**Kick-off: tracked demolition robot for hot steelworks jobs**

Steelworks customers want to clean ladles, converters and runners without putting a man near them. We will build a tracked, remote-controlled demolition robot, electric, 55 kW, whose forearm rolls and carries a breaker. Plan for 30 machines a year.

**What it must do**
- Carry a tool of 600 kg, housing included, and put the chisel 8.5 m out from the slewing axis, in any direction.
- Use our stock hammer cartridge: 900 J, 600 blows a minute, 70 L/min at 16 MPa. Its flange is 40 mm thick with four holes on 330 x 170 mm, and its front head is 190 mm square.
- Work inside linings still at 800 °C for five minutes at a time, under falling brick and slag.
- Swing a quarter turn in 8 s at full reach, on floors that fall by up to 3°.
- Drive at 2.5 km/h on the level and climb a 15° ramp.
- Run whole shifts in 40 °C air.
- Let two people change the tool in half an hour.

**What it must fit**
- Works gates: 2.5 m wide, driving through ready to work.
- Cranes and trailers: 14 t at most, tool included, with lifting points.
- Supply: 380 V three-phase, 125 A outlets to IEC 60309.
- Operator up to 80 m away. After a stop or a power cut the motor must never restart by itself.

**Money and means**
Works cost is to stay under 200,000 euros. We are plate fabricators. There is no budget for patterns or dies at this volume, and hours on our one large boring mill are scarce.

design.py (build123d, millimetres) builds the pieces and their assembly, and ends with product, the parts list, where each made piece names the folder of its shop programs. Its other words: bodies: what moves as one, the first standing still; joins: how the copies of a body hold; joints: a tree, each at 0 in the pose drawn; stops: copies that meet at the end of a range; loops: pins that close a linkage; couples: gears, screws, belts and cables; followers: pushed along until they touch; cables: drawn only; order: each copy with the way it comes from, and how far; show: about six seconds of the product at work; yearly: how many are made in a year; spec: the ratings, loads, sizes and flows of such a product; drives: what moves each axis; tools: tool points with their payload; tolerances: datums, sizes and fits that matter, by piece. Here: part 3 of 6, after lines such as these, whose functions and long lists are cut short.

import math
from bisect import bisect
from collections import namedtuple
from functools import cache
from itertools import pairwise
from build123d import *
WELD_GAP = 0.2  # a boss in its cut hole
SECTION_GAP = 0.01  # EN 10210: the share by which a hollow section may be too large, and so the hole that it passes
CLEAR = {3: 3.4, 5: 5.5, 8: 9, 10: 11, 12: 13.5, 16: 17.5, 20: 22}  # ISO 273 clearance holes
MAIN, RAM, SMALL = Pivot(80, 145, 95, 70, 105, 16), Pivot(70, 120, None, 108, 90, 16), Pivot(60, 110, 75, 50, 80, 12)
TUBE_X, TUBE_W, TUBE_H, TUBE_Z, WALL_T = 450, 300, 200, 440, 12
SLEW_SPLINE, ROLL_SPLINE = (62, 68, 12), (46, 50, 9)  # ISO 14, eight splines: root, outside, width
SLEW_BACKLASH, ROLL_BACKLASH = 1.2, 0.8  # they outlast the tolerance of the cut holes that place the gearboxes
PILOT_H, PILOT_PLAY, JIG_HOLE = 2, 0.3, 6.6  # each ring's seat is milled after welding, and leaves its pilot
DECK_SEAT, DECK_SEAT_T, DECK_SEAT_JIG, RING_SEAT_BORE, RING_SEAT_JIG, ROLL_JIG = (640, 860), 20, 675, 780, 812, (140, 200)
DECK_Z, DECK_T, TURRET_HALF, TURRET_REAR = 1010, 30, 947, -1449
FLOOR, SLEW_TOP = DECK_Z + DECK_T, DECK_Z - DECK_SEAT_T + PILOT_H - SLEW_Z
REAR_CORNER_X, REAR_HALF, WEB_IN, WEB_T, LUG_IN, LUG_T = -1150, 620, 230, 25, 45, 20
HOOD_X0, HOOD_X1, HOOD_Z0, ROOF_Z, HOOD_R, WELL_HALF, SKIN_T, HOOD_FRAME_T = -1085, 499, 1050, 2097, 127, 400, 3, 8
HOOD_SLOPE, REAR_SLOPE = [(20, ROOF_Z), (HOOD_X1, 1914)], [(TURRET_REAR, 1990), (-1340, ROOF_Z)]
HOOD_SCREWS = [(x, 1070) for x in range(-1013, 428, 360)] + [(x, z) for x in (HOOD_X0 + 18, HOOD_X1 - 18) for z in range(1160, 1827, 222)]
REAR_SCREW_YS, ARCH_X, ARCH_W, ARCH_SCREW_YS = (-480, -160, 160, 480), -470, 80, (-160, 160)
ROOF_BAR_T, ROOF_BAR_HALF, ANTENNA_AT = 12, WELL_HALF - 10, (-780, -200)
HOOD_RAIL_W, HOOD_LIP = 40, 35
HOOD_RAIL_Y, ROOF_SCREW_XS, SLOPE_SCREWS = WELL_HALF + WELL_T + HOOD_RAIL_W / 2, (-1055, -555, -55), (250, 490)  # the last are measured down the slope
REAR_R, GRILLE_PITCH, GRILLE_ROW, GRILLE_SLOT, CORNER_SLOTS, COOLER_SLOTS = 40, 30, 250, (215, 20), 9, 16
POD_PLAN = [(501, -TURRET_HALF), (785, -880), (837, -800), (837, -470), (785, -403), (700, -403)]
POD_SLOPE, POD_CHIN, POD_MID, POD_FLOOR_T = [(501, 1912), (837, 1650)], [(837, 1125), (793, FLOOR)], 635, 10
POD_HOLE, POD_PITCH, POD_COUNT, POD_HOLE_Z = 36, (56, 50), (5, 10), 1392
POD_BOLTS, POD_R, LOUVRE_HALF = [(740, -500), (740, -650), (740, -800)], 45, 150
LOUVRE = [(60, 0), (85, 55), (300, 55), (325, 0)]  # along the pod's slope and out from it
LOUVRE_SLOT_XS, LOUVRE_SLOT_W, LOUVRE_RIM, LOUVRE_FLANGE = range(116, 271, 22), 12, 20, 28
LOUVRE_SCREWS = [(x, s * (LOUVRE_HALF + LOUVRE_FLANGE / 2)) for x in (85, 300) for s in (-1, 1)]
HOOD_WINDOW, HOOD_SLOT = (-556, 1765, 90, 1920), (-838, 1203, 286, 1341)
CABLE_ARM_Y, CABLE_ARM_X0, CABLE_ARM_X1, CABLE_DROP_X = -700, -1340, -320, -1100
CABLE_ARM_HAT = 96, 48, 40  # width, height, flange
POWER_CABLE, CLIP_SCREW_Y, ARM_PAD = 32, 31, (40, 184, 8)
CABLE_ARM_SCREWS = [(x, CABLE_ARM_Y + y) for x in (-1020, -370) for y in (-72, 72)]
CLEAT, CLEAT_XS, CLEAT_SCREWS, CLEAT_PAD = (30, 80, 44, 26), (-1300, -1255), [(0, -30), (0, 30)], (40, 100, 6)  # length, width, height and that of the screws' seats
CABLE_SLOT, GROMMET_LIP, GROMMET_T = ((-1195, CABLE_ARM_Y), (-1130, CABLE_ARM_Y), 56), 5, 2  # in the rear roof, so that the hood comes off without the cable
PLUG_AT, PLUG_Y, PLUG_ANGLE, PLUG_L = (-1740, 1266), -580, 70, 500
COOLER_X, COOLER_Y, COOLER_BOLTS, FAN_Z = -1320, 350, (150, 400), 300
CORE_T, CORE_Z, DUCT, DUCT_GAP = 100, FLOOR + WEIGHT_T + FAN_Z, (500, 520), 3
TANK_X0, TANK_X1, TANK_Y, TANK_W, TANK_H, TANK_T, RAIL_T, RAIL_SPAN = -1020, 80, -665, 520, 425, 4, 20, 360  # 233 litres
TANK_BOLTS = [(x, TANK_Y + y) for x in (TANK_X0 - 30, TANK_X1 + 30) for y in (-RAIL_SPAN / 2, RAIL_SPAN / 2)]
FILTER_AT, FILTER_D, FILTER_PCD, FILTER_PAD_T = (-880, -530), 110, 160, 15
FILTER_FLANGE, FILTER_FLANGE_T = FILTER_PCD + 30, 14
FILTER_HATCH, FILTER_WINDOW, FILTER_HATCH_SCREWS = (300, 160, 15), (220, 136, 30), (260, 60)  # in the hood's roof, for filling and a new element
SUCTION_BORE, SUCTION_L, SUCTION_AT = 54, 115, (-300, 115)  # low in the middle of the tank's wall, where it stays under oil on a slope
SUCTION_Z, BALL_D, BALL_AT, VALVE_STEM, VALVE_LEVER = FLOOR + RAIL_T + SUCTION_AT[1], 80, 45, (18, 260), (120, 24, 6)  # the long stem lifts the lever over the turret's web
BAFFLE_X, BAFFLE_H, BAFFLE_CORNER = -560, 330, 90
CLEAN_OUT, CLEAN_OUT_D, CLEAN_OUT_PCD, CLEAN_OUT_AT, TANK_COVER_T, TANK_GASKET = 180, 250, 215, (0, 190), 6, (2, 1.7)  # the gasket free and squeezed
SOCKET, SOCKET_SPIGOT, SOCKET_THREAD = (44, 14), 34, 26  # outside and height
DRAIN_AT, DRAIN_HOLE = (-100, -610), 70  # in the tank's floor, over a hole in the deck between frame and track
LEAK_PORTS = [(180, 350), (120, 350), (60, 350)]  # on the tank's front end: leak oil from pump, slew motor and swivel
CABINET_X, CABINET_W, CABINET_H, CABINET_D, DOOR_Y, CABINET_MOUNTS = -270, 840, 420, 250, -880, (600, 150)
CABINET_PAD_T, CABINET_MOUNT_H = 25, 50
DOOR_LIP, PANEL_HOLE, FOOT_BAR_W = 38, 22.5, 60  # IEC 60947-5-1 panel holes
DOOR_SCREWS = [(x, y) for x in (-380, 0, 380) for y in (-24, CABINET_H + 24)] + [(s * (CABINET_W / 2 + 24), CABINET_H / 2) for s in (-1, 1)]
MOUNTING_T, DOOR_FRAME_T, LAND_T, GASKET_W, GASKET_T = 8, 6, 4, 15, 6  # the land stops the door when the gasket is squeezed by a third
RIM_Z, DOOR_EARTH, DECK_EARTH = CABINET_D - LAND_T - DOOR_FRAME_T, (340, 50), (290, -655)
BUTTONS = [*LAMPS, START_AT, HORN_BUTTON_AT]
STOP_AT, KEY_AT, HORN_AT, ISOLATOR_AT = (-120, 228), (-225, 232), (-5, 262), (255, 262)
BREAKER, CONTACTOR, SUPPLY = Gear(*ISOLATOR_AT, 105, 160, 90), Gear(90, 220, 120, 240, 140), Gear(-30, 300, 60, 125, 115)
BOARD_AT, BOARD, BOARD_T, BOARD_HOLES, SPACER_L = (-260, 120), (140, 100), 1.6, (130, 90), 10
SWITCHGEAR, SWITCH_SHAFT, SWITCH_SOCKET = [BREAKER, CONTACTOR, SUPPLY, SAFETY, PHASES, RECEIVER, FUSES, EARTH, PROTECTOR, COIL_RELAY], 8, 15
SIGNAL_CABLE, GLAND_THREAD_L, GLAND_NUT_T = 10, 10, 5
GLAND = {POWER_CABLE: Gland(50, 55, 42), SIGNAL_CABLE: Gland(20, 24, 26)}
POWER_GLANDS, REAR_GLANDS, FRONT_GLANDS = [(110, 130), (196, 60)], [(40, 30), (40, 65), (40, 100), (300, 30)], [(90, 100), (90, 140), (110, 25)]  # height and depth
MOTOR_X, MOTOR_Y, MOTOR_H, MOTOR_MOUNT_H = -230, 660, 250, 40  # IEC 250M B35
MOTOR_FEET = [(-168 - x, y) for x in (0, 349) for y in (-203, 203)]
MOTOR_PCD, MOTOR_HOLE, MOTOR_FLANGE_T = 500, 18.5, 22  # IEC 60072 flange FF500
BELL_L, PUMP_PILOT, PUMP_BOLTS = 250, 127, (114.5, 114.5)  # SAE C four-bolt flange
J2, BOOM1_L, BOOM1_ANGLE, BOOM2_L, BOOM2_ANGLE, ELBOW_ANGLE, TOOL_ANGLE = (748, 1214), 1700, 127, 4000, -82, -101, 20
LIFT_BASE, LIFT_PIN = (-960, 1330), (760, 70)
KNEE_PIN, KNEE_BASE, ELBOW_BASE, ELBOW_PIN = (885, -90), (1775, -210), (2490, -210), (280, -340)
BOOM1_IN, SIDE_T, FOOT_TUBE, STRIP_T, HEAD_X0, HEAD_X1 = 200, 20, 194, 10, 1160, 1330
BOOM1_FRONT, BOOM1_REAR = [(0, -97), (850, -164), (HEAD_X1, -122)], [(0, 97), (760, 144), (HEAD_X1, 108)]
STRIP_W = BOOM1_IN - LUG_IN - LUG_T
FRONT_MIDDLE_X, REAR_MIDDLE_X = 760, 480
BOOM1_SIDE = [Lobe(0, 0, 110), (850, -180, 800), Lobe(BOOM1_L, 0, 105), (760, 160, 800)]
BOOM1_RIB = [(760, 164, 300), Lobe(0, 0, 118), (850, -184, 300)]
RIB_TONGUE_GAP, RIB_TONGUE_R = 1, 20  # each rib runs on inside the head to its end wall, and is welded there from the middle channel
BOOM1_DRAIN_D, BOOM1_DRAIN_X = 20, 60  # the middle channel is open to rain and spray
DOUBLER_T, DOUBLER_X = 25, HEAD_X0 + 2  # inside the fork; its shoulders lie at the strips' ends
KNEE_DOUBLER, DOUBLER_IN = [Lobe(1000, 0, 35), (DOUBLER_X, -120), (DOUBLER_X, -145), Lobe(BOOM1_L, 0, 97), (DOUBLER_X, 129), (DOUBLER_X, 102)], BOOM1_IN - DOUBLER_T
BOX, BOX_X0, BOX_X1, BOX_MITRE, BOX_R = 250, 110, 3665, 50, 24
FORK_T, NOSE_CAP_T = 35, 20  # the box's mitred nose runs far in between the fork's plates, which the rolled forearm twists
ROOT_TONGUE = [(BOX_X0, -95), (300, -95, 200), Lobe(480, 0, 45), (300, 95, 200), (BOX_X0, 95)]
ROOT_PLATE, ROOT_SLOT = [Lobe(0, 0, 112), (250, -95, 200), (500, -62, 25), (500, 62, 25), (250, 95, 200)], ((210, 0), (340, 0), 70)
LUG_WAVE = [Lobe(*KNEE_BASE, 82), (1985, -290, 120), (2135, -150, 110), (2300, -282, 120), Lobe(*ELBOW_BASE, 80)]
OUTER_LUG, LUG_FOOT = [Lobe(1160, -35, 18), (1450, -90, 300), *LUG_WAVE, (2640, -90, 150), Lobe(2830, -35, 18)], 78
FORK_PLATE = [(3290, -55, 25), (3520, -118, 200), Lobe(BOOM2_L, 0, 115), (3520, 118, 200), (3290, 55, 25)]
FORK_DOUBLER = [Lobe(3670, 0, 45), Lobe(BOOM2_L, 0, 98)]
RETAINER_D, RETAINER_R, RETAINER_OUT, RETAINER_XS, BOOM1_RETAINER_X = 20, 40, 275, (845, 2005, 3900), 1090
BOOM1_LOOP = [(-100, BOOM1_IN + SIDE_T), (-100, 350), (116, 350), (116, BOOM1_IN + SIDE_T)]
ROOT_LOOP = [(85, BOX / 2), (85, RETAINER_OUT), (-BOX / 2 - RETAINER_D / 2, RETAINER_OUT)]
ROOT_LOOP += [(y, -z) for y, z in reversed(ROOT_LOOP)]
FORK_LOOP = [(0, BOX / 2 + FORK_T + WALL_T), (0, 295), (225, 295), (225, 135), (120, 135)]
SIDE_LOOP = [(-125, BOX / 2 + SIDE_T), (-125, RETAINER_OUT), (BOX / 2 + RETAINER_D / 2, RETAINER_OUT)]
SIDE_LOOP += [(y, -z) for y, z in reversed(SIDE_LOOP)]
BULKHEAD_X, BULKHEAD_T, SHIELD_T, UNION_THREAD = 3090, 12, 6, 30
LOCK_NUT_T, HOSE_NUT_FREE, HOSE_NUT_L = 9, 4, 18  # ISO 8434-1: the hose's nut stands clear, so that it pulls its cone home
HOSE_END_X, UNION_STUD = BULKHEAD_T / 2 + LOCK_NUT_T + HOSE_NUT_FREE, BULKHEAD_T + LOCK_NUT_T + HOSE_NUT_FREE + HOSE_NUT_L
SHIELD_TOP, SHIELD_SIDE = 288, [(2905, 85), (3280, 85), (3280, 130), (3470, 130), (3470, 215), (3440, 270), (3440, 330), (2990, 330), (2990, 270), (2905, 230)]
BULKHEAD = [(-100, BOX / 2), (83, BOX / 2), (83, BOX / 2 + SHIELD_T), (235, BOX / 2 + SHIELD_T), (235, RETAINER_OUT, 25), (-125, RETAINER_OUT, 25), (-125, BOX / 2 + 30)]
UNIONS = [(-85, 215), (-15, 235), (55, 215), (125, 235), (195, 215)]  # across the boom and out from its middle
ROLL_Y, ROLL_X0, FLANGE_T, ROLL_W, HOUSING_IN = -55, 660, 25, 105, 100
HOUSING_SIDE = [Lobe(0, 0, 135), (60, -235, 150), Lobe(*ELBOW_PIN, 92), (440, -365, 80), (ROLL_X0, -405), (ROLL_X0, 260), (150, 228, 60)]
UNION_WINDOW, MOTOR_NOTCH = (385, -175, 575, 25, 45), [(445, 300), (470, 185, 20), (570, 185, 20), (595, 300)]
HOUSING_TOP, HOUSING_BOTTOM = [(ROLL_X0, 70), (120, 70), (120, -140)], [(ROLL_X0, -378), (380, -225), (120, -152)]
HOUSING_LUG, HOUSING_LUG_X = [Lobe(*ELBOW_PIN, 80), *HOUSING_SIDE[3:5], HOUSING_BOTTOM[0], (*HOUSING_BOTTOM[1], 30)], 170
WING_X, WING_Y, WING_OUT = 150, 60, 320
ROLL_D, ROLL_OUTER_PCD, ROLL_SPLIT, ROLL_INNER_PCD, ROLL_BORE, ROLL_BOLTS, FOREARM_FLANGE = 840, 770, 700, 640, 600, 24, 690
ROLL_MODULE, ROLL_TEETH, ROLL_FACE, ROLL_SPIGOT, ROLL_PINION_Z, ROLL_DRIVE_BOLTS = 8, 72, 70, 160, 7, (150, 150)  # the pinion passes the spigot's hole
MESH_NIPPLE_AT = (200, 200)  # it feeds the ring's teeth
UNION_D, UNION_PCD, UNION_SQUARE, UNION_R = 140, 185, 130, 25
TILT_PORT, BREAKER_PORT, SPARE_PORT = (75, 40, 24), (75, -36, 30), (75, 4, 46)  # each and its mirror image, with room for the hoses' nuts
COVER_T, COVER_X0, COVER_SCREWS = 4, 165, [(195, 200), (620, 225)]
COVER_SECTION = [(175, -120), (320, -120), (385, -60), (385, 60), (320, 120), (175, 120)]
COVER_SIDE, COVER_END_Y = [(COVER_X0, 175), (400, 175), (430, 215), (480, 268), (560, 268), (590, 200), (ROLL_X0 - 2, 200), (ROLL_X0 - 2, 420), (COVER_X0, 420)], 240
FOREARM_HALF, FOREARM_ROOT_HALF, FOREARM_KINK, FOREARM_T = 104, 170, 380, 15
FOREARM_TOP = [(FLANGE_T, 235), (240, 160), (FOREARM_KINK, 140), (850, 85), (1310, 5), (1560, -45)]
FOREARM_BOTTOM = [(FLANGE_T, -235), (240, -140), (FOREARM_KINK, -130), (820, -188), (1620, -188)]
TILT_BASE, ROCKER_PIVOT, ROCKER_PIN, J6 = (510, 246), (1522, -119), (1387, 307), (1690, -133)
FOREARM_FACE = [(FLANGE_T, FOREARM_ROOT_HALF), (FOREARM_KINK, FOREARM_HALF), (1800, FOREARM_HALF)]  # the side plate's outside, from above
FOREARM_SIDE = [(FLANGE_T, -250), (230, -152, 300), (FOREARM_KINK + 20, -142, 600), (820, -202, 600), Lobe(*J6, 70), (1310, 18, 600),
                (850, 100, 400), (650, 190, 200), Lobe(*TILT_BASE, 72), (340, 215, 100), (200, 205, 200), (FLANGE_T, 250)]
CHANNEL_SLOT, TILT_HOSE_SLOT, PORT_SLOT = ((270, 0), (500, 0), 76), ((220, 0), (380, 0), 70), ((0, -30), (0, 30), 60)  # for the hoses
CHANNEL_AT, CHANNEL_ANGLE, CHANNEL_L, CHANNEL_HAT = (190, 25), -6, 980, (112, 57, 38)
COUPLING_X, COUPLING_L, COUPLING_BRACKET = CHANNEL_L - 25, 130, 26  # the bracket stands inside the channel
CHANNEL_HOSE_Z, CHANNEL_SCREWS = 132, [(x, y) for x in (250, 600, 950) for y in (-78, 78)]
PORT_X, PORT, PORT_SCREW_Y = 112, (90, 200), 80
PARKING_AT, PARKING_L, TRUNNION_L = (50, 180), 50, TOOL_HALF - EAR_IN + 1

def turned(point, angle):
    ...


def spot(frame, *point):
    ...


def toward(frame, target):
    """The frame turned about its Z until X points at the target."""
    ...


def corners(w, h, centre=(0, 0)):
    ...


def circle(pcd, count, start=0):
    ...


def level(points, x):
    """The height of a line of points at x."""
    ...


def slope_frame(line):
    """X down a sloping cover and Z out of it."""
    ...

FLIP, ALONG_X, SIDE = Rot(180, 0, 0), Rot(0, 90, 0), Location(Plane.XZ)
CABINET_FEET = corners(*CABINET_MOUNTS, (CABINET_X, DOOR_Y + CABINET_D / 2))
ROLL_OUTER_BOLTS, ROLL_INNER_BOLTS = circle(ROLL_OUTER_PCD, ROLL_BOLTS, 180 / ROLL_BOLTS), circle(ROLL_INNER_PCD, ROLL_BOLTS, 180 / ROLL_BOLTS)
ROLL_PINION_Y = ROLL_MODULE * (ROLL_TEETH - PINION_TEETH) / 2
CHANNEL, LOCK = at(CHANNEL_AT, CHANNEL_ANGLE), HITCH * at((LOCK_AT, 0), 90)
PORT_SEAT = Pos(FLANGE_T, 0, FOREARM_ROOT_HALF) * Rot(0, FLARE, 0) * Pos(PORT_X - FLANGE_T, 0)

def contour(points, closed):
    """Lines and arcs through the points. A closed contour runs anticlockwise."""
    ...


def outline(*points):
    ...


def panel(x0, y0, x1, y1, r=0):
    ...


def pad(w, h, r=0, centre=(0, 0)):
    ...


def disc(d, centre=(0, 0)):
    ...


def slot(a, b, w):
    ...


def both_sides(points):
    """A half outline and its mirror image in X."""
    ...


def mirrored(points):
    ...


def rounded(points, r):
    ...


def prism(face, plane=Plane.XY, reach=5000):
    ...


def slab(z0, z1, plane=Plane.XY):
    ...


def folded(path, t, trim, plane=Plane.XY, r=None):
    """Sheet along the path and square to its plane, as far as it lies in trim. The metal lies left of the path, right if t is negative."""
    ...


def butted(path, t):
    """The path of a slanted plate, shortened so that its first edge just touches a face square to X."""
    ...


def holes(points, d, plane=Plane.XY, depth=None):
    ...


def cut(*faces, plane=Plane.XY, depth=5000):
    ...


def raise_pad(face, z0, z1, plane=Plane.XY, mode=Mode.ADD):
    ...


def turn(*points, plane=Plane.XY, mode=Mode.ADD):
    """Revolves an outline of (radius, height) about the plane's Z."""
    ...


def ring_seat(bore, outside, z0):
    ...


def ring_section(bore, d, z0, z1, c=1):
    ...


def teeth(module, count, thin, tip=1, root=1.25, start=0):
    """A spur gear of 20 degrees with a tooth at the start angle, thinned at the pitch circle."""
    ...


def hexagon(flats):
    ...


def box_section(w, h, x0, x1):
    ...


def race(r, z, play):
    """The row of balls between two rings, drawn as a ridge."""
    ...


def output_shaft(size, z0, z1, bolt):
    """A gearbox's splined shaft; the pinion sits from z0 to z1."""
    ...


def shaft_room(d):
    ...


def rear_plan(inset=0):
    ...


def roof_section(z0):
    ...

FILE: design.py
def hood(electric):
    side = outline((HOOD_X0, HOOD_Z0), (HOOD_X1, HOOD_Z0), HOOD_SLOPE[1], HOOD_SLOPE[0], (HOOD_SLOPE[0][0], ROOF_Z + 10), (HOOD_X0, ROOF_Z + 10))
    with BuildPart() as part:
        add(folded([*roof_section(DECK_Z)[:2], (-WELL_HALF, ROOF_Z)], SKIN_T, prism(side, Plane.XZ), Plane.YZ))
        cut(panel(*HOOD_SLOT, 18), plane=Plane.XZ)
        holes(HOOD_SCREWS, CLEAR[8], Plane.XZ)
        holes([(x, -HOOD_RAIL_Y) for x in ROOF_SCREW_XS], CLEAR[8])
        if electric:
            cut(panel(*HOOD_WINDOW, 60), plane=Plane.XZ)
            cut(pad(*FILTER_WINDOW, FILTER_AT))
            holes(CABLE_ARM_SCREWS + corners(*FILTER_HATCH_SCREWS, FILTER_AT), CLEAR[8])
    return part.part


def left(piece):
    with BuildPart() as part:
        add(piece.mirror(Plane.XZ))
    return part.part


def make_right_hood():
    return hood(True)


def make_left_hood():
    return left(hood(False))


def make_right_hood_slope():
    """Its lip hooks over the well wall."""
    slope = slope_frame(HOOD_SLOPE)
    section, length = Plane(slope.origin, x_dir=(0, 1, 0), z_dir=slope.x_dir), math.dist(*HOOD_SLOPE)
    keep = prism(outline(*roof_section(DECK_Z)[:2], (0, ROOF_Z), (0, DECK_Z)), Plane.YZ) & slab(0, length, section)
    with BuildPart() as part:
        add(folded([(-TURRET_HALF - 10, 0), (SKIN_T + 1 - WELL_HALF, 0), (SKIN_T + 1 - WELL_HALF, -HOOD_LIP)], SKIN_T, keep, section))
        holes([(s, -HOOD_RAIL_Y) for s in SLOPE_SCREWS], CLEAR[8], slope, 10)
    return part.part


def make_left_hood_slope():
    return left(make_right_hood_slope())


def rear_side():
    return prism(outline((TURRET_REAR - 10, DECK_Z), (0, DECK_Z), (0, ROOF_Z + 10), (REAR_SLOPE[1][0], ROOF_Z + 10), REAR_SLOPE[1], REAR_SLOPE[0], (TURRET_REAR - 10, REAR_SLOPE[0][1])), Plane.XZ)


def make_rear_wall():
    (x0, y0), (x1, y1) = rear_plan()[:2]
    length, w = GRILLE_SLOT
    grille = lambda count: [place * slot((0, CORE_Z - length / 2), (0, CORE_Z + length / 2), w) for place in GridLocations(GRILLE_PITCH, GRILLE_ROW, count, 2).local_locations]
    corner = Plane(((x0 + x1) / 2, (y0 + y1) / 2, 0), x_dir=(x0 - x1, y0 - y1, 0), z_dir=(y0 - y1, x1 - x0, 0))
    with BuildPart() as part:
        add(folded(rear_plan(), SKIN_T, prism(outline(*roof_section(DECK_Z)), Plane.YZ) & rear_side(), r=REAR_R))
        for plane, count in ((corner, CORNER_SLOTS), (Plane((TURRET_REAR, -COOLER_Y, 0), x_dir=(0, -1, 0), z_dir=(-1, 0, 0)), COOLER_SLOTS)):
            slots = [prism(s, plane, 10) for s in grille(count)]
            add(slots + [s.mirror(Plane.XZ) for s in slots], mode=Mode.SUBTRACT)
        holes([(y, DECK_Z + DECK_T / 2) for y in REAR_SCREW_YS], CLEAR[8], Plane.YZ)
    return part.part


def make_cooler_duct():
    """Two of them lead a cooler's hot air out through its grille."""
    w, h = DUCT[0] / 2, DUCT[1] / 2
    with BuildPart() as part:
        add(folded([(-w, -h), (-w, h), (w, h)], SKIN_T, slab(0, COOLER_X - CORE_T / 2 - DUCT_GAP - TURRET_REAR)))
    return part.part

def make_rear_roof():
    """With a tongue that closes the roof between the hoods."""
    (x0, y0), (x1, y1), x = *rear_plan()[:2], HOOD_X0 - 2
    half = [(ARCH_X + ARCH_W / 2, 2 - WELL_HALF), (x, 2 - WELL_HALF), (x, y0 - 10), (x0, y0 - 10), (x0, y0), (x1, y1)]
    with BuildPart() as part:
        add(folded(roof_section(DECK_Z), SKIN_T, prism(outline(*half, *mirrored(half))) & slab(REAR_SLOPE[1][0], 0, Plane.YZ), Plane.YZ))
        holes([(ARCH_X, y) for y in ARCH_SCREW_YS], CLEAR[8])
        holes([ANTENNA_AT], PANEL_HOLE)
        holes([(x, CABLE_ARM_Y + y) for x in CLEAT_XS for _, y in CLEAT_SCREWS], CLEAR[8])
        cut(slot(*CABLE_SLOT))
    return part.part


def make_rear_slope():
    with BuildPart() as part:
        add(folded(REAR_SLOPE, SKIN_T, prism(outline(*rounded(rear_plan(), REAR_R))), Plane.XZ))
    return part.part


def pod_plan():
    return prism(outline(*rounded(POD_PLAN[:-1] + [(POD_PLAN[0][0], POD_PLAN[-1][1])], POD_R)))


def make_right_pod_wall():
    (x0, z0), (x1, z1) = POD_SLOPE
    side = outline((x0, FLOOR), POD_CHIN[1], POD_CHIN[0], (x1 + 10, POD_CHIN[0][1]), (x1 + 10, z1), (x1, z1), (x0, z0))
    with BuildPart() as part:
        add(folded(POD_PLAN, -SKIN_T, prism(side, Plane.XZ), r=POD_R))
        with Locations(Plane.YZ.offset(x1)), Locations((-POD_MID, POD_HOLE_Z)), GridLocations(*POD_PITCH, *POD_COUNT):
            Hole(POD_HOLE / 2, 10)
    return part.part


def louvre_window():
    return panel(LOUVRE[0][0] + LOUVRE_RIM, LOUVRE_RIM - LOUVRE_HALF, LOUVRE[-1][0] - LOUVRE_RIM, LOUVRE_HALF - LOUVRE_RIM, 10)


def make_right_pod_top():
    seat = Plane(Pos(0, -POD_MID) * Location(slope_frame(POD_SLOPE)))
    with BuildPart() as part:
        add(folded(POD_SLOPE, SKIN_T, pod_plan(), Plane.XZ))
        cut(louvre_window(), plane=seat)
        holes(LOUVRE_SCREWS, CLEAR[8], seat)
    return part.part


def make_right_pod_chin():
    with BuildPart() as part:
        add(folded([POD_CHIN[0], (POD_CHIN[1][0] + 1, FLOOR + 2)], SKIN_T, pod_plan(), Plane.XZ))
    return part.part


def make_right_pod_floor():
    with BuildPart() as part:
        extrude(pod_plan().intersect(Plane.XY).faces()[0] & panel(POD_PLAN[-1][0], -TURRET_HALF, POD_CHIN[1][0], 0), POD_FLOOR_T, dir=(0, 0, 1))
        holes(POD_BOLTS, 10)
    return part.part


def make_left_pod_wall():
    return left(make_right_pod_wall())


def make_left_pod_top():
    return left(make_right_pod_top())


def make_left_pod_chin():
    return left(make_right_pod_chin())


def make_left_pod_floor():
    return left(make_right_pod_floor())


def make_louvre():
    with BuildPart() as part:
        add(folded(LOUVRE, SKIN_T, slab(-LOUVRE_HALF, LOUVRE_HALF)))
        cut(*[slot((x, 25 - LOUVRE_HALF), (x, LOUVRE_HALF - 25), LOUVRE_SLOT_W) for x in LOUVRE_SLOT_XS], plane=Plane.XZ)
    return part.part


def make_louvre_frame():
    half = LOUVRE_HALF + LOUVRE_FLANGE
    with BuildPart() as part:
        extrude(panel(LOUVRE[0][0] - 8, -half, LOUVRE[-1][0] + 8, half, 8), SKIN_T)
        cut(louvre_window())
        holes(LOUVRE_SCREWS, CLEAR[8])
    return part.part


def make_louvre_cheek():
    with BuildPart() as part:
        extrude(outline(*rounded(LOUVRE, 4)), SKIN_T)
    return part.part


def hat(w, h, flange):
    return [(-w / 2 - flange, 0), (-w / 2, 0), (-w / 2, h), (w / 2, h), (w / 2, 0), (w / 2 + flange, 0)]


def make_cable_arm():
    with BuildPart() as part:
        add(folded(hat(*CABLE_ARM_HAT), SKIN_T, slab(CABLE_ARM_X0, CABLE_ARM_X1, Plane.YZ), Plane.YZ))
        holes([(x, y - CABLE_ARM_Y) for x, y in CABLE_ARM_SCREWS], CLEAR[8])
    return part.part


def make_cable_arm_pad():
    with BuildPart() as part:
        extrude(pad(*ARM_PAD[:2], 6), ARM_PAD[2])
        holes([(0, y - CABLE_ARM_Y) for x, y in CABLE_ARM_SCREWS[:2]], 8)
    return part.part


def make_cleat_pad():
    with BuildPart() as part:
        extrude(pad(*CLEAT_PAD), ARM_PAD[2])
        holes(CLEAT_SCREWS, 8)
    return part.part


def make_filter_hatch():
    with BuildPart() as part:
        extrude(pad(*FILTER_HATCH), SKIN_T)
        holes(corners(*FILTER_HATCH_SCREWS), CLEAR[8])
    return part.part


def make_cable_cleat():
    """Drawn shut, with its liner squeezed onto the cable. Both halves are drawn as one"""
    length, w, high, seat = CLEAT
    with BuildPart() as part:
        raise_pad(panel(-w / 2, 0, w / 2, seat), -length / 2, length / 2, Plane.YZ)
        raise_pad(disc(high, (0, high / 2 + 1)), -length / 2, length / 2, Plane.YZ)
        cut(disc(POWER_CABLE - 0.5, (0, high / 2 + 1)), plane=Plane.YZ)
        holes(CLEAT_SCREWS, CLEAR[8])
    return part.part


def make_grommet():
    a, b, w = CABLE_SLOT
    with BuildPart() as part:
        raise_pad(slot(a, b, w + 2 * GROMMET_LIP), -GROMMET_T, SKIN_T + GROMMET_T)
        raise_pad(slot(a, b, w + 4 * GROMMET_LIP) - slot(a, b, w), 0, SKIN_T, mode=Mode.SUBTRACT)
        cut(slot(a, b, w - 2 * GROMMET_LIP))
    return part.part


def make_cable_clip():
    with BuildPart() as part:
        raise_pad(disc(POWER_CABLE + 8, (0, POWER_CABLE / 2 + 4)), -10, 10, Plane.YZ)
        extrude(panel(-10, -4, 10, CLIP_SCREW_Y + 10), SKIN_T)
        cut(disc(POWER_CABLE, (0, POWER_CABLE / 2 + 4)), plane=Plane.YZ)
        holes([(0, CLIP_SCREW_Y)], CLEAR[8])
    return part.part


def make_supply_connector():
    """IEC 60309 connector, 125 A."""
    with BuildPart() as part:
        turn((0, 0), (32, 0), (34, 40), (50, 70), (52, 200), (62, 205), (62, 235), (0, 235))
    return part.part


def make_supply_plug():
    with BuildPart() as part:
        turn((0, 305), (58, 305), (58, 335), (50, 340), (46, 440), (33, 470), (30, PLUG_L), (0, PLUG_L))
    return part.part


def make_locking_ring():
    with BuildPart() as part:
        turn((0, 235), (56, 235), (56, 305), (0, 305))
    return part.part


# Power unit

def make_motor_stator():
    with BuildPart() as part:
        turn((0, -800), (200, -800), (240, -760), (240, -640), (215, -640), (215, -60), (190, -MOTOR_FLANGE_T), (275, -MOTOR_FLANGE_T), (275, 0), (225, 0), (225, 5), (0, 5), plane=Plane.YZ)
        for angle in range(-25, 206, 10):
            raise_pad(Rot(0, 0, angle) * panel(210, -4, 238, 4), -640, -80, Plane.YZ)
        raise_pad(outline(*both_sides([(245, -MOTOR_H), (245, 30 - MOTOR_H), (165, 30 - MOTOR_H), (150, -140)])), -560, -125, Plane.YZ)
        raise_pad(panel(-430, -120, -170, 120, 15), 190, 365)
        turn((0, -700), (37.55, -700), (37.55, -560), (131, -560), (131, -180), (37.55, -180), (37.55, 5), (0, 5), plane=Plane.YZ, mode=Mode.SUBTRACT)
        holes(MOTOR_FEET, 24, Plane.XY.offset(-MOTOR_H), 31)
        holes(circle(MOTOR_PCD, 8, 22.5), MOTOR_HOLE, Plane.YZ, MOTOR_FLANGE_T)
    return part.part


def make_motor_rotor():
    """IEC 250M shaft end, 65 x 140, with its key."""
    with BuildPart() as part:
        turn((0, -699), (37.5, -699), (37.5, -559.5), (130, -559.5), (130, -180.5), (37.5, -180.5), (37.5, 10), (32.5, 10), (32.5, 140), (0, 140), plane=Plane.YZ)
        raise_pad(panel(20, -9, 135, 9), 0, 36.5)
    return part.part


def make_coupling():
    with BuildPart() as part:
        turn((0, 55), (58, 55), (58, 120), (70, 120), (70, 185), (50, 185), (50, 230), (0, 230), plane=Plane.YZ)
        turn((0, 55), (32.52, 55), (32.52, 140), (19.07, 140), (19.07, 230), (0, 230), plane=Plane.YZ, mode=Mode.SUBTRACT)
        raise_pad(panel(55, -9.02, 140, 9.02), 0, 37, mode=Mode.SUBTRACT)
        raise_pad(panel(140, -4.78, 230, 4.78), 0, 23.7, mode=Mode.SUBTRACT)
    return part.part


def make_bell_housing():
    r = PUMP_PILOT / 2 + 0.03
    with BuildPart() as part:
        turn((225.03, 0), (275, 0), (275, 22), (228, 22), (125, BELL_L), (r, BELL_L), (r, BELL_L - 22), (118, BELL_L - 22), (212, 20), (225.03, 8), plane=Plane.YZ)
        holes(circle(MOTOR_PCD, 8, 22.5), CLEAR[16], Plane.YZ, 23)
        holes(corners(*PUMP_BOLTS), 12, Plane.YZ.offset(BELL_L), 23)
    return part.part


def make_pump():
    """Swash-plate pump with its load-sensing regulator on top."""
    with BuildPart() as part:
        turn((0, -12), (PUMP_PILOT / 2, -12), (PUMP_PILOT / 2, 20), (66, 20), (66, 70), (105, 100), (105, 240), (0, 240), plane=Plane.YZ)
        raise_pad(pad(146, 146, 14), 0, 20, Plane.YZ)
        raise_pad(pad(200, 200, 30), 240, 310, Plane.YZ)
        raise_pad(panel(130, -40, 280, 40), 90, 165)
        turn((0, -12), (22.55, -12), (22.55, 110), (70, 110), (70, 220), (0, 220), plane=Plane.YZ, mode=Mode.SUBTRACT)
        holes(corners(*PUMP_BOLTS), CLEAR[12], Plane.YZ, 21)
    return part.part


def make_pump_shaft():
    with BuildPart() as part:
        turn((0, -75), (19.05, -75), (19.05, -20), (22.5, -20), (22.5, 110.2), (69.5, 110.2), (69.5, 219.8), (0, 219.8), plane=Plane.YZ)
        raise_pad(panel(-72, -4.76, -25, 4.76), 0, 23.2)
    return part.part


def make_cooler():
    """Core, shroud, finger guard and fan motor on two feet."""
    with BuildPart() as part:
        raise_pad(pad(DUCT[0] + 20, DUCT[1] + 20, 10, (0, FAN_Z)), -CORE_T / 2, CORE_T / 2, Plane.YZ)
        raise_pad(disc(460, (0, FAN_Z)), 50, 140, Plane.YZ)
        raise_pad(disc(440, (0, FAN_Z)), 50, 140, Plane.YZ, Mode.SUBTRACT)
        raise_pad(disc(60, (0, FAN_Z)), 50, 130, Plane.YZ)
        raise_pad(disc(90, (0, FAN_Z)), 130, 140, Plane.YZ)
        for d in range(114, 440, 26):
            raise_pad(disc(d, (0, FAN_Z)) - disc(d - 6, (0, FAN_Z)), 136, 140, Plane.YZ)
        for w, h in ((450, 8), (8, 450)):
            raise_pad(pad(w, h, 0, (0, FAN_Z)), 136, 140, Plane.YZ)
        for y in (-COOLER_BOLTS[1] / 2, COOLER_BOLTS[1] / 2):
            extrude(pad(COOLER_BOLTS[0] + 36, 50, 8, (0, y)), 12)
            raise_pad(pad(90, 50, 0, (0, y)), 12, 30)
        holes(corners(*COOLER_BOLTS), CLEAR[12], depth=13)
    return part.part


def make_fan():
    with BuildPart() as part:
        turn(*ring_section(60.1, 130, 60, 129.8))
        for k in range(7):
            add(Rot(0, 0, 360 * k / 7) * Pos(0, 0, 95) * Rot(30, 0, 0) * prism(outline((50, -25), (205, -50, 15), (205, 50, 15), (50, 25)), reach=2))
    return part.part


def make_tank_body():
    half = TANK_W / 2 - TANK_T
    with BuildPart() as part:
        add(folded([(-half, TANK_H - TANK_T), (-half, TANK_T), (half, TANK_T), (half, TANK_H - TANK_T)], -TANK_T, slab(TANK_X0, TANK_X1, Plane.YZ), Plane.YZ))
        holes([SUCTION_AT], FILTER_D + 1, Plane.XZ.offset(-half), 10)
        holes([(DRAIN_AT[0], DRAIN_AT[1] - TANK_Y)], SOCKET_SPIGOT + WELD_GAP)
    return part.part


def make_tank_end():
    half = TANK_W / 2 - TANK_T
    with BuildPart() as part:
        extrude(outline((-half, TANK_H - TANK_T), (-half, TANK_T, 5), (half, TANK_T, 5), (half, TANK_H - TANK_T)), TANK_T)
        holes([CLEAN_OUT_AT], CLEAN_OUT)
    return part.part


def make_tank_front_end():
    with BuildPart() as part:
        add(make_tank_end())
        holes(LEAK_PORTS, SOCKET_SPIGOT + WELD_GAP)
    return part.part


def make_tank_socket():
    with BuildPart() as part:
        extrude(disc(SOCKET[0]), SOCKET[1])
        raise_pad(disc(SOCKET_SPIGOT), -TANK_T, 0)
        holes([(0, 0)], SOCKET_THREAD)
    return part.part


def make_drain_plug():
    with BuildPart() as part:
        turn((0, -16), (SOCKET_THREAD / 2, -16), (SOCKET_THREAD / 2, 0), (15.5, 0), (15.5, 4), (0, 4))
        raise_pad(hexagon(24), 4, 14)
    return part.part


def make_tank_baffle():
    """Parts the returning oil from the suction, and damps its surge."""
    half = TANK_W / 2 - TANK_T
    with BuildPart() as part:
        extrude(outline(*both_sides([(half - BAFFLE_CORNER, TANK_T), (half, TANK_T + BAFFLE_CORNER), (half, BAFFLE_H)])), TANK_T)
    return part.part


def clean_out_plate(t, bolt_hole, window=True):
    with BuildPart() as part:
        extrude(disc(CLEAN_OUT_D), t)
        holes(circle(CLEAN_OUT_PCD, 8, 22.5), bolt_hole)
        if window:
            holes([(0, 0)], CLEAN_OUT)
    return part.part


def make_cover_pad():
    return clean_out_plate(FILTER_PAD_T, 10)


def make_tank_gasket():
    return clean_out_plate(TANK_GASKET[0], CLEAR[10])


def make_tank_cover():
    return clean_out_plate(TANK_COVER_T, CLEAR[10], False)


def make_suction_valve():
    """Strainer, flange and ball valve, with a tube and a stop for the lever. The strainer is drawn as an open tube"""
    r, flange, (stem, high), (_, w, t) = SUCTION_BORE / 2, FILTER_FLANGE / 2, VALVE_STEM, VALVE_LEVER
    upright, neck = Plane.XZ.shift_origin((0, 0, BALL_AT)), 2 * BALL_AT - FILTER_FLANGE_T
    with BuildPart() as part:
        turn((r, -200), (FILTER_D / 2, -200), (FILTER_D / 2, 0), (flange, 0), (flange, FILTER_FLANGE_T), (48, FILTER_FLANGE_T), (48, neck), (r + 5, neck), (r + 5, SUCTION_L), (r, SUCTION_L))
        raise_pad(disc(stem + 12), 35, high - t, upright)
        raise_pad(pad(2 * w, 2 * w, 4), high - t, high + t, upright)
        raise_pad(panel(-w / 2 - 0.1, -w / 2 - 0.1, w, w), high - 0.1, high + t, upright, Mode.SUBTRACT)
        raise_pad(disc(stem + 0.1), 0, high, upright, Mode.SUBTRACT)
        with Locations(upright):
            Sphere(BALL_D / 2 + 0.1, mode=Mode.SUBTRACT)
        holes(circle(FILTER_PCD, 4, 45), CLEAR[10], depth=15)
    return part.part


def make_suction_lever():
    """With the stem and the ball, drawn open."""
    (stem, high), (length, w, t) = VALVE_STEM, VALVE_LEVER
    with BuildPart() as part:
        Sphere(BALL_D / 2)
        raise_pad(disc(stem), 0, high, Plane.XZ)
        raise_pad(slot((0, 0), (0, length), w), high, high + t, Plane.XZ)
        holes([(0, 0)], SUCTION_BORE)
    return part.part


def make_tank_lid():
    with BuildPart() as part:
        extrude(panel(TANK_X0, TANK_Y - TANK_W / 2, TANK_X1, TANK_Y + TANK_W / 2), TANK_T)
        holes([FILTER_AT], FILTER_D + 1)
    return part.part


def make_filter_pad():
    with BuildPart() as part:
        extrude(disc(FILTER_PCD + 40), FILTER_PAD_T)
        holes([(0, 0)], FILTER_D + 1)
        holes(circle(FILTER_PCD, 4, 45), 10)
    return part.part


def make_filter_gasket():
    with BuildPart() as part:
        extrude(disc(FILTER_FLANGE), TANK_GASKET[0])
        holes([(0, 0)], FILTER_D + 1)
        holes(circle(FILTER_PCD, 4, 45), CLEAR[10])
    return part.part


def make_return_filter():
    """With breather, filler and a level and temperature sensor in its head."""
    with BuildPart() as part:
        turn((0, -330), (FILTER_D / 2, -330), (FILTER_D / 2, 0), (FILTER_FLANGE / 2, 0), (FILTER_FLANGE / 2, FILTER_FLANGE_T), (62, FILTER_FLANGE_T), (62, 110), (30, 115), (30, 160), (0, 160))
        holes(circle(FILTER_PCD, 4, 45), CLEAR[10])
    return part.part


def make_tank_rail():
    with BuildPart() as part:
        extrude(panel(TANK_X0 - 55, -FOOT_BAR_W / 2, TANK_X1 + 55, FOOT_BAR_W / 2, 10), RAIL_T)
        holes([(x, 0) for x, y in TANK_BOLTS[::2]], CLEAR[16])
    return part.part


def make_cabinet_pad():
    """Spans the lid, so that the tank's walls bear the cabinet."""
    with BuildPart() as part:
        extrude(pad(FOOT_BAR_W, TANK_W - 2 * TANK_T, 10), CABINET_PAD_T)
        holes([(0, y - TANK_Y) for x, y in CABINET_FEET[:2]], 10)
    return part.part


# Cabinet

def gear_screws(g):
    return [(g.x, g.y + s * (g.h / 2 + 8)) for s in (-1, 1)]


def make_cabinet_body():
    t, h = SKIN_T, CABINET_H
    with BuildPart() as part:
        add(folded([(t, RIM_Z), (t, -MOUNTING_T), (h - t, -MOUNTING_T), (h - t, RIM_Z)], -t, slab(-CABINET_W / 2, CABINET_W / 2, Plane.YZ), Plane.YZ))
        holes(corners(*CABINET_MOUNTS, (0, CABINET_D / 2)), CLEAR[10], Plane.XZ, 10)
    return part.part


def cabinet_outline(grow, r):
    return panel(-CABINET_W / 2 - grow, -grow, CABINET_W / 2 + grow, CABINET_H + grow, r)


def make_mounting_plate():
    with BuildPart() as part:
        extrude(cabinet_outline(-12, 8), MOUNTING_T)
        holes([p for g in SWITCHGEAR for p in gear_screws(g)], 5)
        holes(corners(*BOARD_HOLES, BOARD_AT), 3)
    return part.part


def make_door_frame():
    with BuildPart() as part:
        extrude(cabinet_outline(DOOR_LIP, 8), DOOR_FRAME_T)
        cut(cabinet_outline(-SKIN_T - 2, 5))
        holes(DOOR_SCREWS, 5)
    return part.part


def make_door_land():
    with BuildPart() as part:
        extrude(cabinet_outline(DOOR_LIP, 8), LAND_T)
        cut(cabinet_outline(GASKET_W - SKIN_T + 1, 20))
        holes(DOOR_SCREWS, CLEAR[5])
    return part.part


def make_door_gasket():
    with BuildPart() as part:
        extrude(cabinet_outline(GASKET_W - SKIN_T - 1, 20), GASKET_T)
        cut(cabinet_outline(-SKIN_T - 1, 5))
    return part.part


def cabinet_end(small, large=()):
    with BuildPart() as part:
        extrude(outline((SKIN_T, RIM_Z), (SKIN_T, -MOUNTING_T, 4), (CABINET_H - SKIN_T, -MOUNTING_T, 4), (CABINET_H - SKIN_T, RIM_Z)), SKIN_T)
        holes(small, GLAND[SIGNAL_CABLE].thread + 0.5)
        if large:
            holes(large, GLAND[POWER_CABLE].thread + 0.5)
    return part.part


def make_cabinet_rear_end():
    return cabinet_end(REAR_GLANDS, POWER_GLANDS)


def make_cabinet_front_end():
    return cabinet_end(FRONT_GLANDS)


def gland(cable):
    m, flats, high = GLAND[cable]
    with BuildPart() as part:
        turn((0, -GLAND_THREAD_L), (m / 2, -GLAND_THREAD_L), (m / 2, high - 4), (m / 2 - 3, high), (0, high))
        raise_pad(hexagon(flats), 0, 5)
        raise_pad(hexagon(flats), high / 2, high - 6)
        holes([(0, 0)], cable)
    return part.part


def gland_nut(cable):
    with BuildPart() as part:
        extrude(hexagon(GLAND[cable].flats + 2), GLAND_NUT_T)
        holes([(0, 0)], GLAND[cable].thread)
    return part.part


def make_cabinet_door():
    with BuildPart() as part:
        extrude(cabinet_outline(DOOR_LIP, 8), SKIN_T)
        holes([*DOOR_SCREWS, DOOR_EARTH], CLEAR[5])
        holes([*BUTTONS, STOP_AT, KEY_AT, HORN_AT, ISOLATOR_AT], PANEL_HOLE)
    return part.part


def switchgear(g):
    with BuildPart() as part:
        extrude(pad(min(g.w, 40), g.h + 32, 3), 4)
        extrude(pad(g.w, g.h, 3), g.d * 0.7)
        extrude(pad(g.w - 4, g.h * 0.55, 2), g.d)
        holes([(x - g.x, y - g.y) for x, y in gear_screws(g)], CLEAR[5])
        if g is BREAKER:
            raise_pad(pad(SWITCH_SHAFT + 0.6, SWITCH_SHAFT + 0.6), g.d - SWITCH_SOCKET - 3, g.d, mode=Mode.SUBTRACT)
    return part.part


def operator(d, high, grip=False):
    """A 22 mm panel device, threaded behind its head."""
    with BuildPart() as part:
        turn((0, -45), (11, -45), (11, 0), (15, 0), (15, 6), (d / 2, 8), (d / 2, high - 2), (d / 2 - 3, high), (0, high))
        if grip:
            raise_pad(pad(d - 8, d / 5, 2), high, high + 14)
    return part.part


def make_main_switch():
    """Its square shaft turns the motor's breaker."""
    with BuildPart() as part:
        add(operator(70, 22, True))
        raise_pad(pad(SWITCH_SHAFT, SWITCH_SHAFT), BREAKER.d - SWITCH_SOCKET - CABINET_D - SKIN_T, 0)
    return part.part


def make_panel_nut():
    with BuildPart() as part:
        extrude(hexagon(28), 6)
        holes([(0, 0)], 22)
    return part.part


def make_board_spacer():
    with BuildPart() as part:
        extrude(hexagon(5.5), SPACER_L)
        raise_pad(disc(3), -5, 0)
        holes([(0, 0)], 3, Plane.XY.offset(SPACER_L), 7)
    return part.part


def make_control_board():
    with BuildPart() as part:
        extrude(pad(*BOARD), BOARD_T)
        holes(corners(*BOARD_HOLES), 3.2)
    return part.part


# First boom

def make_boom1_side():
    with BuildPart() as part:
        extrude(outline(*BOOM1_SIDE), SIDE_T)
        holes([(0, 0), (BOOM1_L, 0)], MAIN.boss + WELD_GAP)
        holes([LIFT_PIN, KNEE_PIN], RAM.boss + WELD_GAP)
    return part.part


def make_knee_doubler():
    """Carries the fork from the knee's boss back into the box, where its tail runs out."""
    with BuildPart() as part:
        extrude(outline(*KNEE_DOUBLER), DOUBLER_T)
        holes([(BOOM1_L, 0)], MAIN.boss + WELD_GAP)
    return part.part


def make_boom1_rib():
    """The foot tube lies against the lower end of its hole, and the head against its shoulders; its tongue takes the shear to the head's end wall."""
    play, inset = math.ceil(FOOT_TUBE * SECTION_GAP), STRIP_T + RIB_TONGUE_GAP
    tongue = [(HEAD_X0, STRIP_T), (HEAD_X0, -inset), (HEAD_X1 - inset, -inset, RIB_TONGUE_R)]
    front, rear = ([(x, level(line, x) + s * out, *r) for x, out, *r in tongue] for line, s in ((BOOM1_FRONT, -1), (BOOM1_REAR, 1)))
    with BuildPart() as part:
        extrude(outline(*BOOM1_RIB, *front, *rear[::-1]), LUG_T)
        holes([(play / 2, 0)], FOOT_TUBE + play)
        holes([LIFT_PIN, KNEE_PIN], RAM.boss + WELD_GAP)
    return part.part


def make_foot_tube():
    with BuildPart() as part:
        raise_pad(disc(FOOT_TUBE), -BOOM1_IN, BOOM1_IN)
        holes([(0, 0)], FOOT_TUBE - 2 * WALL_T)
    return part.part


def head_path():
    """From the rear strips round the box's end to the front strips."""
    path = [(HEAD_X0, level(BOOM1_FRONT, HEAD_X0)), BOOM1_FRONT[-1], BOOM1_REAR[-1], (HEAD_X0, level(BOOM1_REAR, HEAD_X0))]
    return butted(butted(path, STRIP_T)[::-1], -STRIP_T)


def boom1_strip(line, x1, w):
    """Closes the boom between two of its plates, from the foot tube to x1."""
    a, t = Vector(*line[0]), math.copysign(STRIP_T, -line[0][1])
    way = (Vector(*line[1]) - a).normalized()
    inner = a + way.rotate(Axis.Z, 90) * t
    start = a + way * (math.sqrt((FOOT_TUBE / 2) ** 2 - inner.cross(way).length ** 2) - inner.dot(way))
    with BuildPart() as part:
        add(folded([(start.X, start.Y), *[p for p in line[1:-1] if p[0] < x1], (x1, level(line, x1))], t, slab(0, w)))
    return part.part


def make_boom1_front_strip():
    return boom1_strip(BOOM1_FRONT, head_path()[-1][0], STRIP_W)


def make_boom1_rear_strip():
    return boom1_strip(BOOM1_REAR, head_path()[0][0], STRIP_W)


def make_boom1_front_middle():
    return boom1_strip(BOOM1_FRONT, FRONT_MIDDLE_X, 2 * LUG_IN)


def make_boom1_rear_middle():
    """Its hole drains the channel between the ribs."""
    drain = toward(Pos(BOOM1_DRAIN_X, level(BOOM1_REAR, BOOM1_DRAIN_X)), Pos(*BOOM1_REAR[1])) * SIDE
    with BuildPart() as part:
        add(boom1_strip(BOOM1_REAR, REAR_MIDDLE_X, 2 * LUG_IN))
        holes([(0, LUG_IN)], BOOM1_DRAIN_D, Plane(drain))
    return part.part


def make_boom1_head():
    with BuildPart() as part:
        add(folded(head_path(), -STRIP_T, slab(-DOUBLER_IN, DOUBLER_IN)))
    return part.part


def retainer(path):
    """A loop of rod that keeps the hoses on the boom."""
    line = contour(rounded(path, RETAINER_R), False)
    with BuildPart() as part:
        sweep(Plane(line @ 0, z_dir=line % 0) * disc(RETAINER_D), line)
    return part.part


def make_boom1_retainer():
    return retainer(BOOM1_LOOP)


def make_root_retainer():
    return retainer(ROOT_LOOP)


def make_fork_retainer():
    return retainer(FORK_LOOP)


def make_side_retainer():
    return retainer(SIDE_LOOP)


# Second boom

def make_boom2_tube():
    with BuildPart() as part:
        add(box_section(BOX, BOX, BOX_X0, BOX_X1 + BOX))
        split(bisect_by=Plane((BOX_X1, 0, 0), z_dir=(*turned((1, 0), -BOX_MITRE), 0)), keep=Keep.BOTTOM)
    return part.part


def make_boom2_root_cap():
    with BuildPart() as part:
        extrude(pad(BOX - 10, BOX, 10), WALL_T)
    return part.part


def make_boom2_nose_cap():
    with BuildPart() as part:
        extrude(pad(BOX / math.cos(math.radians(BOX_MITRE)) - 20, BOX, 10), NOSE_CAP_T)
    return part.part


def make_root_tongue():
    """Stiffens the boom's belly at the knee."""
    with BuildPart() as part:
        extrude(outline(*ROOT_TONGUE), STRIP_T)
    return part.part


def make_boom2_root_plate():
    """Its tapered tail spreads the load into the tube."""
    with BuildPart() as part:
        extrude(outline(*ROOT_PLATE), SIDE_T)
        holes([(0, 0)], MAIN.boss + WELD_GAP)
        cut(slot(*ROOT_SLOT))
    return part.part


def make_boom2_outer_lug():
    with BuildPart() as part:
        extrude(outline(*OUTER_LUG), SIDE_T)
        holes([KNEE_BASE, ELBOW_BASE], RAM.boss + WELD_GAP)
    return part.part


def make_boom2_inner_lug():
    with BuildPart() as part:
        extrude(outline((KNEE_BASE[0] - LUG_FOOT, -BOX / 2), *LUG_WAVE, (ELBOW_BASE[0] + LUG_FOOT, -BOX / 2)), LUG_T)
        holes([KNEE_BASE, ELBOW_BASE], RAM.boss + WELD_GAP)
    return part.part


def make_boom2_fork():
    with BuildPart() as part:
        extrude(outline(*FORK_PLATE), FORK_T)
        holes([(BOOM2_L, 0)], MAIN.boss + WELD_GAP)
    return part.part


def make_fork_doubler():
    with BuildPart() as part:
        extrude(outline(*FORK_DOUBLER), WALL_T)
        holes([(BOOM2_L, 0)], MAIN.boss + WELD_GAP)
    return part.part


def make_hose_shield():
    """Stands over the unions on the boom's back."""
    with BuildPart() as part:
        add(folded([(0, -BOX / 2), (SHIELD_TOP, -BOX / 2), (SHIELD_TOP, BOX / 2), (0, BOX / 2)], -SHIELD_T, prism(outline(*SHIELD_SIDE)), Plane.YZ))
    return part.part

def make_bulkhead():
    with BuildPart() as part:
        extrude(outline(*BULKHEAD), BULKHEAD_T)
        holes(UNIONS, UNION_THREAD + 1)
    return part.part


def hose_end():
    extrude(hexagon(36), 24)
    turn((0, 24), (13, 24), (13, 45), (19, 45), (19, 110), (0, 110))
    raise_pad(hexagon(32), 28, 42)


def make_bulkhead_union():
    with BuildPart() as part:
        hose_end()
        raise_pad(disc(UNION_THREAD), -UNION_STUD, 0)
    return part.part


def make_union_lock_nut():
    with BuildPart() as part:
        extrude(hexagon(41), LOCK_NUT_T)
        holes([(0, 0)], UNION_THREAD)
    return part.part


def make_coupling_bracket():
    foot, w = CHANNEL_HOSE_Z - FOREARM_HALF, COUPLING_BRACKET
    with BuildPart() as part:
        extrude(outline((foot, -w), (foot, w), (-w, w, 15), (-w, -w, 15)), BULKHEAD_T)
        holes([(0, 0)], UNION_THREAD + 1)
    return part.part


def make_hose_coupling():
    """Parts a breaker line for a change of tool; its stud passes the bracket. Both halves are drawn as one"""
    with BuildPart() as part:
        turn((0, 0), (19, 0), (19, 50), (17, 54), (17, 76), (21, 80), (21, 105), (19, 107), (19, COUPLING_L), (0, COUPLING_L))
        extrude(hexagon(41), 14)
        raise_pad(hexagon(41), 56, 74)
        raise_pad(disc(UNION_THREAD), -UNION_STUD, 0)
    return part.part


def make_parking_coupling():
    """A blind socket keeps a spare line's plug clean while the tool doesn't use it."""
    with BuildPart() as part:
        turn((0, -16), (8, -16), (8, 0), (11, 0), (11, 14), (14, 16), (14, 38), (9, 42), (9, PARKING_L), (0, PARKING_L))
        raise_pad(hexagon(24), 0, 10)
    return part.part


def make_hose_end():
    with BuildPart() as part:
        hose_end()
        holes([(0, 0)], UNION_THREAD, depth=HOSE_NUT_L)
    return part.part


# Roll joint

def make_housing_side():
    with BuildPart() as part:
        extrude(outline(*HOUSING_SIDE), SIDE_T)
        holes([(0, 0)], MAIN.boss + WELD_GAP)
        holes([ELBOW_PIN], RAM.boss + WELD_GAP)
        cut(panel(*UNION_WINDOW), outline(*MOTOR_NOTCH))
        holes(COVER_SCREWS, 8)
    return part.part


def make_housing_top():
    with BuildPart() as part:
        add(folded(HOUSING_TOP, WALL_T, slab(-HOUSING_IN, HOUSING_IN)))
    return part.part


def make_housing_bottom():
    with BuildPart() as part:
        add(folded(butted(HOUSING_BOTTOM, -WALL_T), -WALL_T, slab(-HOUSING_IN, HOUSING_IN)))
    return part.part


def make_housing_lug():
    """Bears a boss of the elbow cylinder's pin right beside the eye."""
    with BuildPart() as part:
        extrude(outline(*HOUSING_LUG, (HOUSING_LUG_X, level(HOUSING_BOTTOM[::-1], HOUSING_LUG_X))), LUG_T)
        holes([ELBOW_PIN], RAM.boss + WELD_GAP)
    return part.part


def make_housing_gusset():
    z = HOUSING_IN + SIDE_T
    with BuildPart() as part:
        extrude(outline((WING_X, z), (ROLL_X0, z), (ROLL_X0, WING_OUT), (ROLL_X0 - 20, WING_OUT), (WING_X, z + WALL_T)), WALL_T)
    return part.part


def make_housing_flange():
    with BuildPart() as part:
        extrude(disc(ROLL_D - 10), FLANGE_T)
        holes([(0, 0)], UNION_D + 1)
        holes(corners(*ROLL_JIG), JIG_HOLE)
        ring_seat(ROLL_SPLIT, ROLL_D, FLANGE_T - PILOT_H)
        holes([(0, ROLL_PINION_Y)], ROLL_SPIGOT)
        holes(ROLL_OUTER_BOLTS, CLEAR[16])
        holes(corners(*ROLL_DRIVE_BOLTS, (0, ROLL_PINION_Y)) + circle(UNION_PCD, 4, 45), 12)
        holes([MESH_NIPPLE_AT], 8)
    return part.part


def make_roll_outer_ring():
    r = ROLL_D / 2
    with BuildPart() as part:
        turn(*ring_section(ROLL_SPLIT, ROLL_D, -PILOT_H, ROLL_W - 5, 0.5))
        turn((r - 2, 62), (r + 1, 60), (r + 1, 66), mode=Mode.SUBTRACT)
        turn(*race(ROLL_SPLIT / 2, 55, 0), mode=Mode.SUBTRACT)
        holes(ROLL_OUTER_BOLTS, 16, Plane.XY.offset(-PILOT_H), 35)
        raise_pad(disc(14, (0, 40)), -r - 8, 5 - r, Plane.YZ)
    return part.part


def make_roll_inner_ring():
    with BuildPart() as part:
        turn(*ring_section(ROLL_BORE, ROLL_SPLIT - 0.2, 8, ROLL_W + PILOT_H, 0.5))
        turn(*race(ROLL_SPLIT / 2, 55, 0.1))
        raise_pad(disc(ROLL_INNER_PCD - 20), 12, 72)
        cut(teeth(ROLL_MODULE, ROLL_TEETH, -ROLL_BACKLASH, tip=1.25, root=0.8, start=90))
        holes(ROLL_INNER_BOLTS, 16, Plane.XY.offset(ROLL_W + PILOT_H), 35)
    return part.part


def make_roll_drive():
    """Planetary gearbox, brake and orbital motor with cross-port reliefs."""
    with BuildPart() as part:
        turn((0, -20), (ROLL_SPIGOT / 2 - 1.3, -20), (ROLL_SPIGOT / 2 - 0.3, -19), (ROLL_SPIGOT / 2 - 0.3, 0), (76, 0), (76, 190), (62, 200), (62, 370), (0, 370))
        extrude(pad(ROLL_DRIVE_BOLTS[0] + 30, ROLL_DRIVE_BOLTS[1] + 30, 12), 18)
        raise_pad(panel(40, -45, 115, 45, 6), 270, 365)
        shaft_room(ROLL_SPLINE[1])
        holes(corners(*ROLL_DRIVE_BOLTS), CLEAR[12])
    return part.part


def make_roll_shaft():
    return output_shaft(ROLL_SPLINE, -FLANGE_T - ROLL_PINION_Z - ROLL_FACE, -FLANGE_T - ROLL_PINION_Z, 12)


def make_union_housing():
    r = UNION_D / 2
    with BuildPart() as part:
        turn((0, -300), (r, -300), (r, 0), (r + 38, 0), (r + 38, 18), (45, 18), (45, -240), (55, -240), (55, -270), (0, -270))
        holes(circle(UNION_PCD, 4, 45), CLEAR[12])
    return part.part


def make_union_rotor():
    """Its square port block stands in the forearm's flange, which turns it."""
    with BuildPart() as part:
        turn((0, -269.9), (54.9, -269.9), (54.9, -240.1), (44.95, -240.1), (44.95, 30), (82, 50), (82, ROLL_W), (0, ROLL_W))
        raise_pad(pad(UNION_SQUARE, UNION_SQUARE, UNION_R), ROLL_W, ROLL_W + TILT_PORT[0])
    return part.part


def make_motor_cover():
    with BuildPart() as part:
        add(folded(COVER_SECTION, -COVER_T, prism(outline(*COVER_SIDE)), Plane.YZ))
        holes(COVER_SCREWS, CLEAR[8])
    return part.part


def make_motor_cover_end():
    with BuildPart() as part:
        extrude(outline(*rounded([(COVER_END_Y, COVER_SECTION[0][1]), *COVER_SECTION[1:-1], (COVER_END_Y, COVER_SECTION[-1][1])], 5)), COVER_T)
    return part.part


# Forearm

def make_forearm_flange():
    with BuildPart() as part:
        extrude(disc(FOREARM_FLANGE), FLANGE_T)
        cut(pad(UNION_SQUARE + 1, UNION_SQUARE + 1, UNION_R))
        holes(corners(*ROLL_JIG), JIG_HOLE)
        ring_seat(ROLL_BORE, ROLL_SPLIT, 0)
        holes(ROLL_INNER_BOLTS, CLEAR[16])
    return part.part


def make_right_forearm_side():
    with BuildPart() as part:
        add(folded(butted(FOREARM_FACE, -FOREARM_T), -FOREARM_T, prism(outline(*FOREARM_SIDE)), Plane.XZ))
        holes([TILT_BASE, ROCKER_PIVOT, J6], SMALL.boss + WELD_GAP)
        cut(CHANNEL * slot(*CHANNEL_SLOT))
        holes([spot(CHANNEL, *p) for p in CHANNEL_SCREWS], 8)
        cut(slot(*PORT_SLOT), plane=Plane(PORT_SEAT), depth=30)
        holes([(0, -PORT_SCREW_Y), (0, PORT_SCREW_Y)], 8, Plane(PORT_SEAT), 30)
    return part.part


def make_left_forearm_side():
    with BuildPart() as part:
        add(make_right_forearm_side().mirror(Plane.XY))
    return part.part


def forearm_wall(path, t):
    inside = [(x, z - FOREARM_T - gap) for (x, z), gap in zip(FOREARM_FACE, (1.2, 0.45, -0.1))]
    with BuildPart() as part:
        add(folded(butted(path, t), t, prism(outline(*inside, *mirrored(inside)), Plane.XZ)))
        if t < 0:
            cut(slot(*TILT_HOSE_SLOT), plane=Plane(toward(Pos(*path[2]), Pos(*path[3])) * Location(Plane.XZ)), depth=30)
    return part.part


def make_forearm_top():
    return forearm_wall(FOREARM_TOP, -WALL_T)


def make_forearm_bottom():
    return forearm_wall(FOREARM_BOTTOM, WALL_T)


def make_hose_channel():
    """Begins on the flared root, where its walls run out."""
    kink = FOREARM_KINK - CHANNEL_AT[0] + 25
    keep = outline((20, 40), (kink, 9), (kink, -5), (CHANNEL_L, -5), (CHANNEL_L, 80), (20, 80))
    with BuildPart() as part:
        add(folded(hat(*CHANNEL_HAT), SKIN_T, prism(keep, Plane.XZ), Plane.YZ))
        holes(CHANNEL_SCREWS, CLEAR[8])
    return part.part


def make_port_cover():
    y = (PORT[1] - PORT[0]) / 2
    with BuildPart() as part:
        extrude(slot((0, -y), (0, y), PORT[0]), SKIN_T)
        holes([(0, -PORT_SCREW_Y), (0, PORT_SCREW_Y)], CLEAR[8])
    return part.part
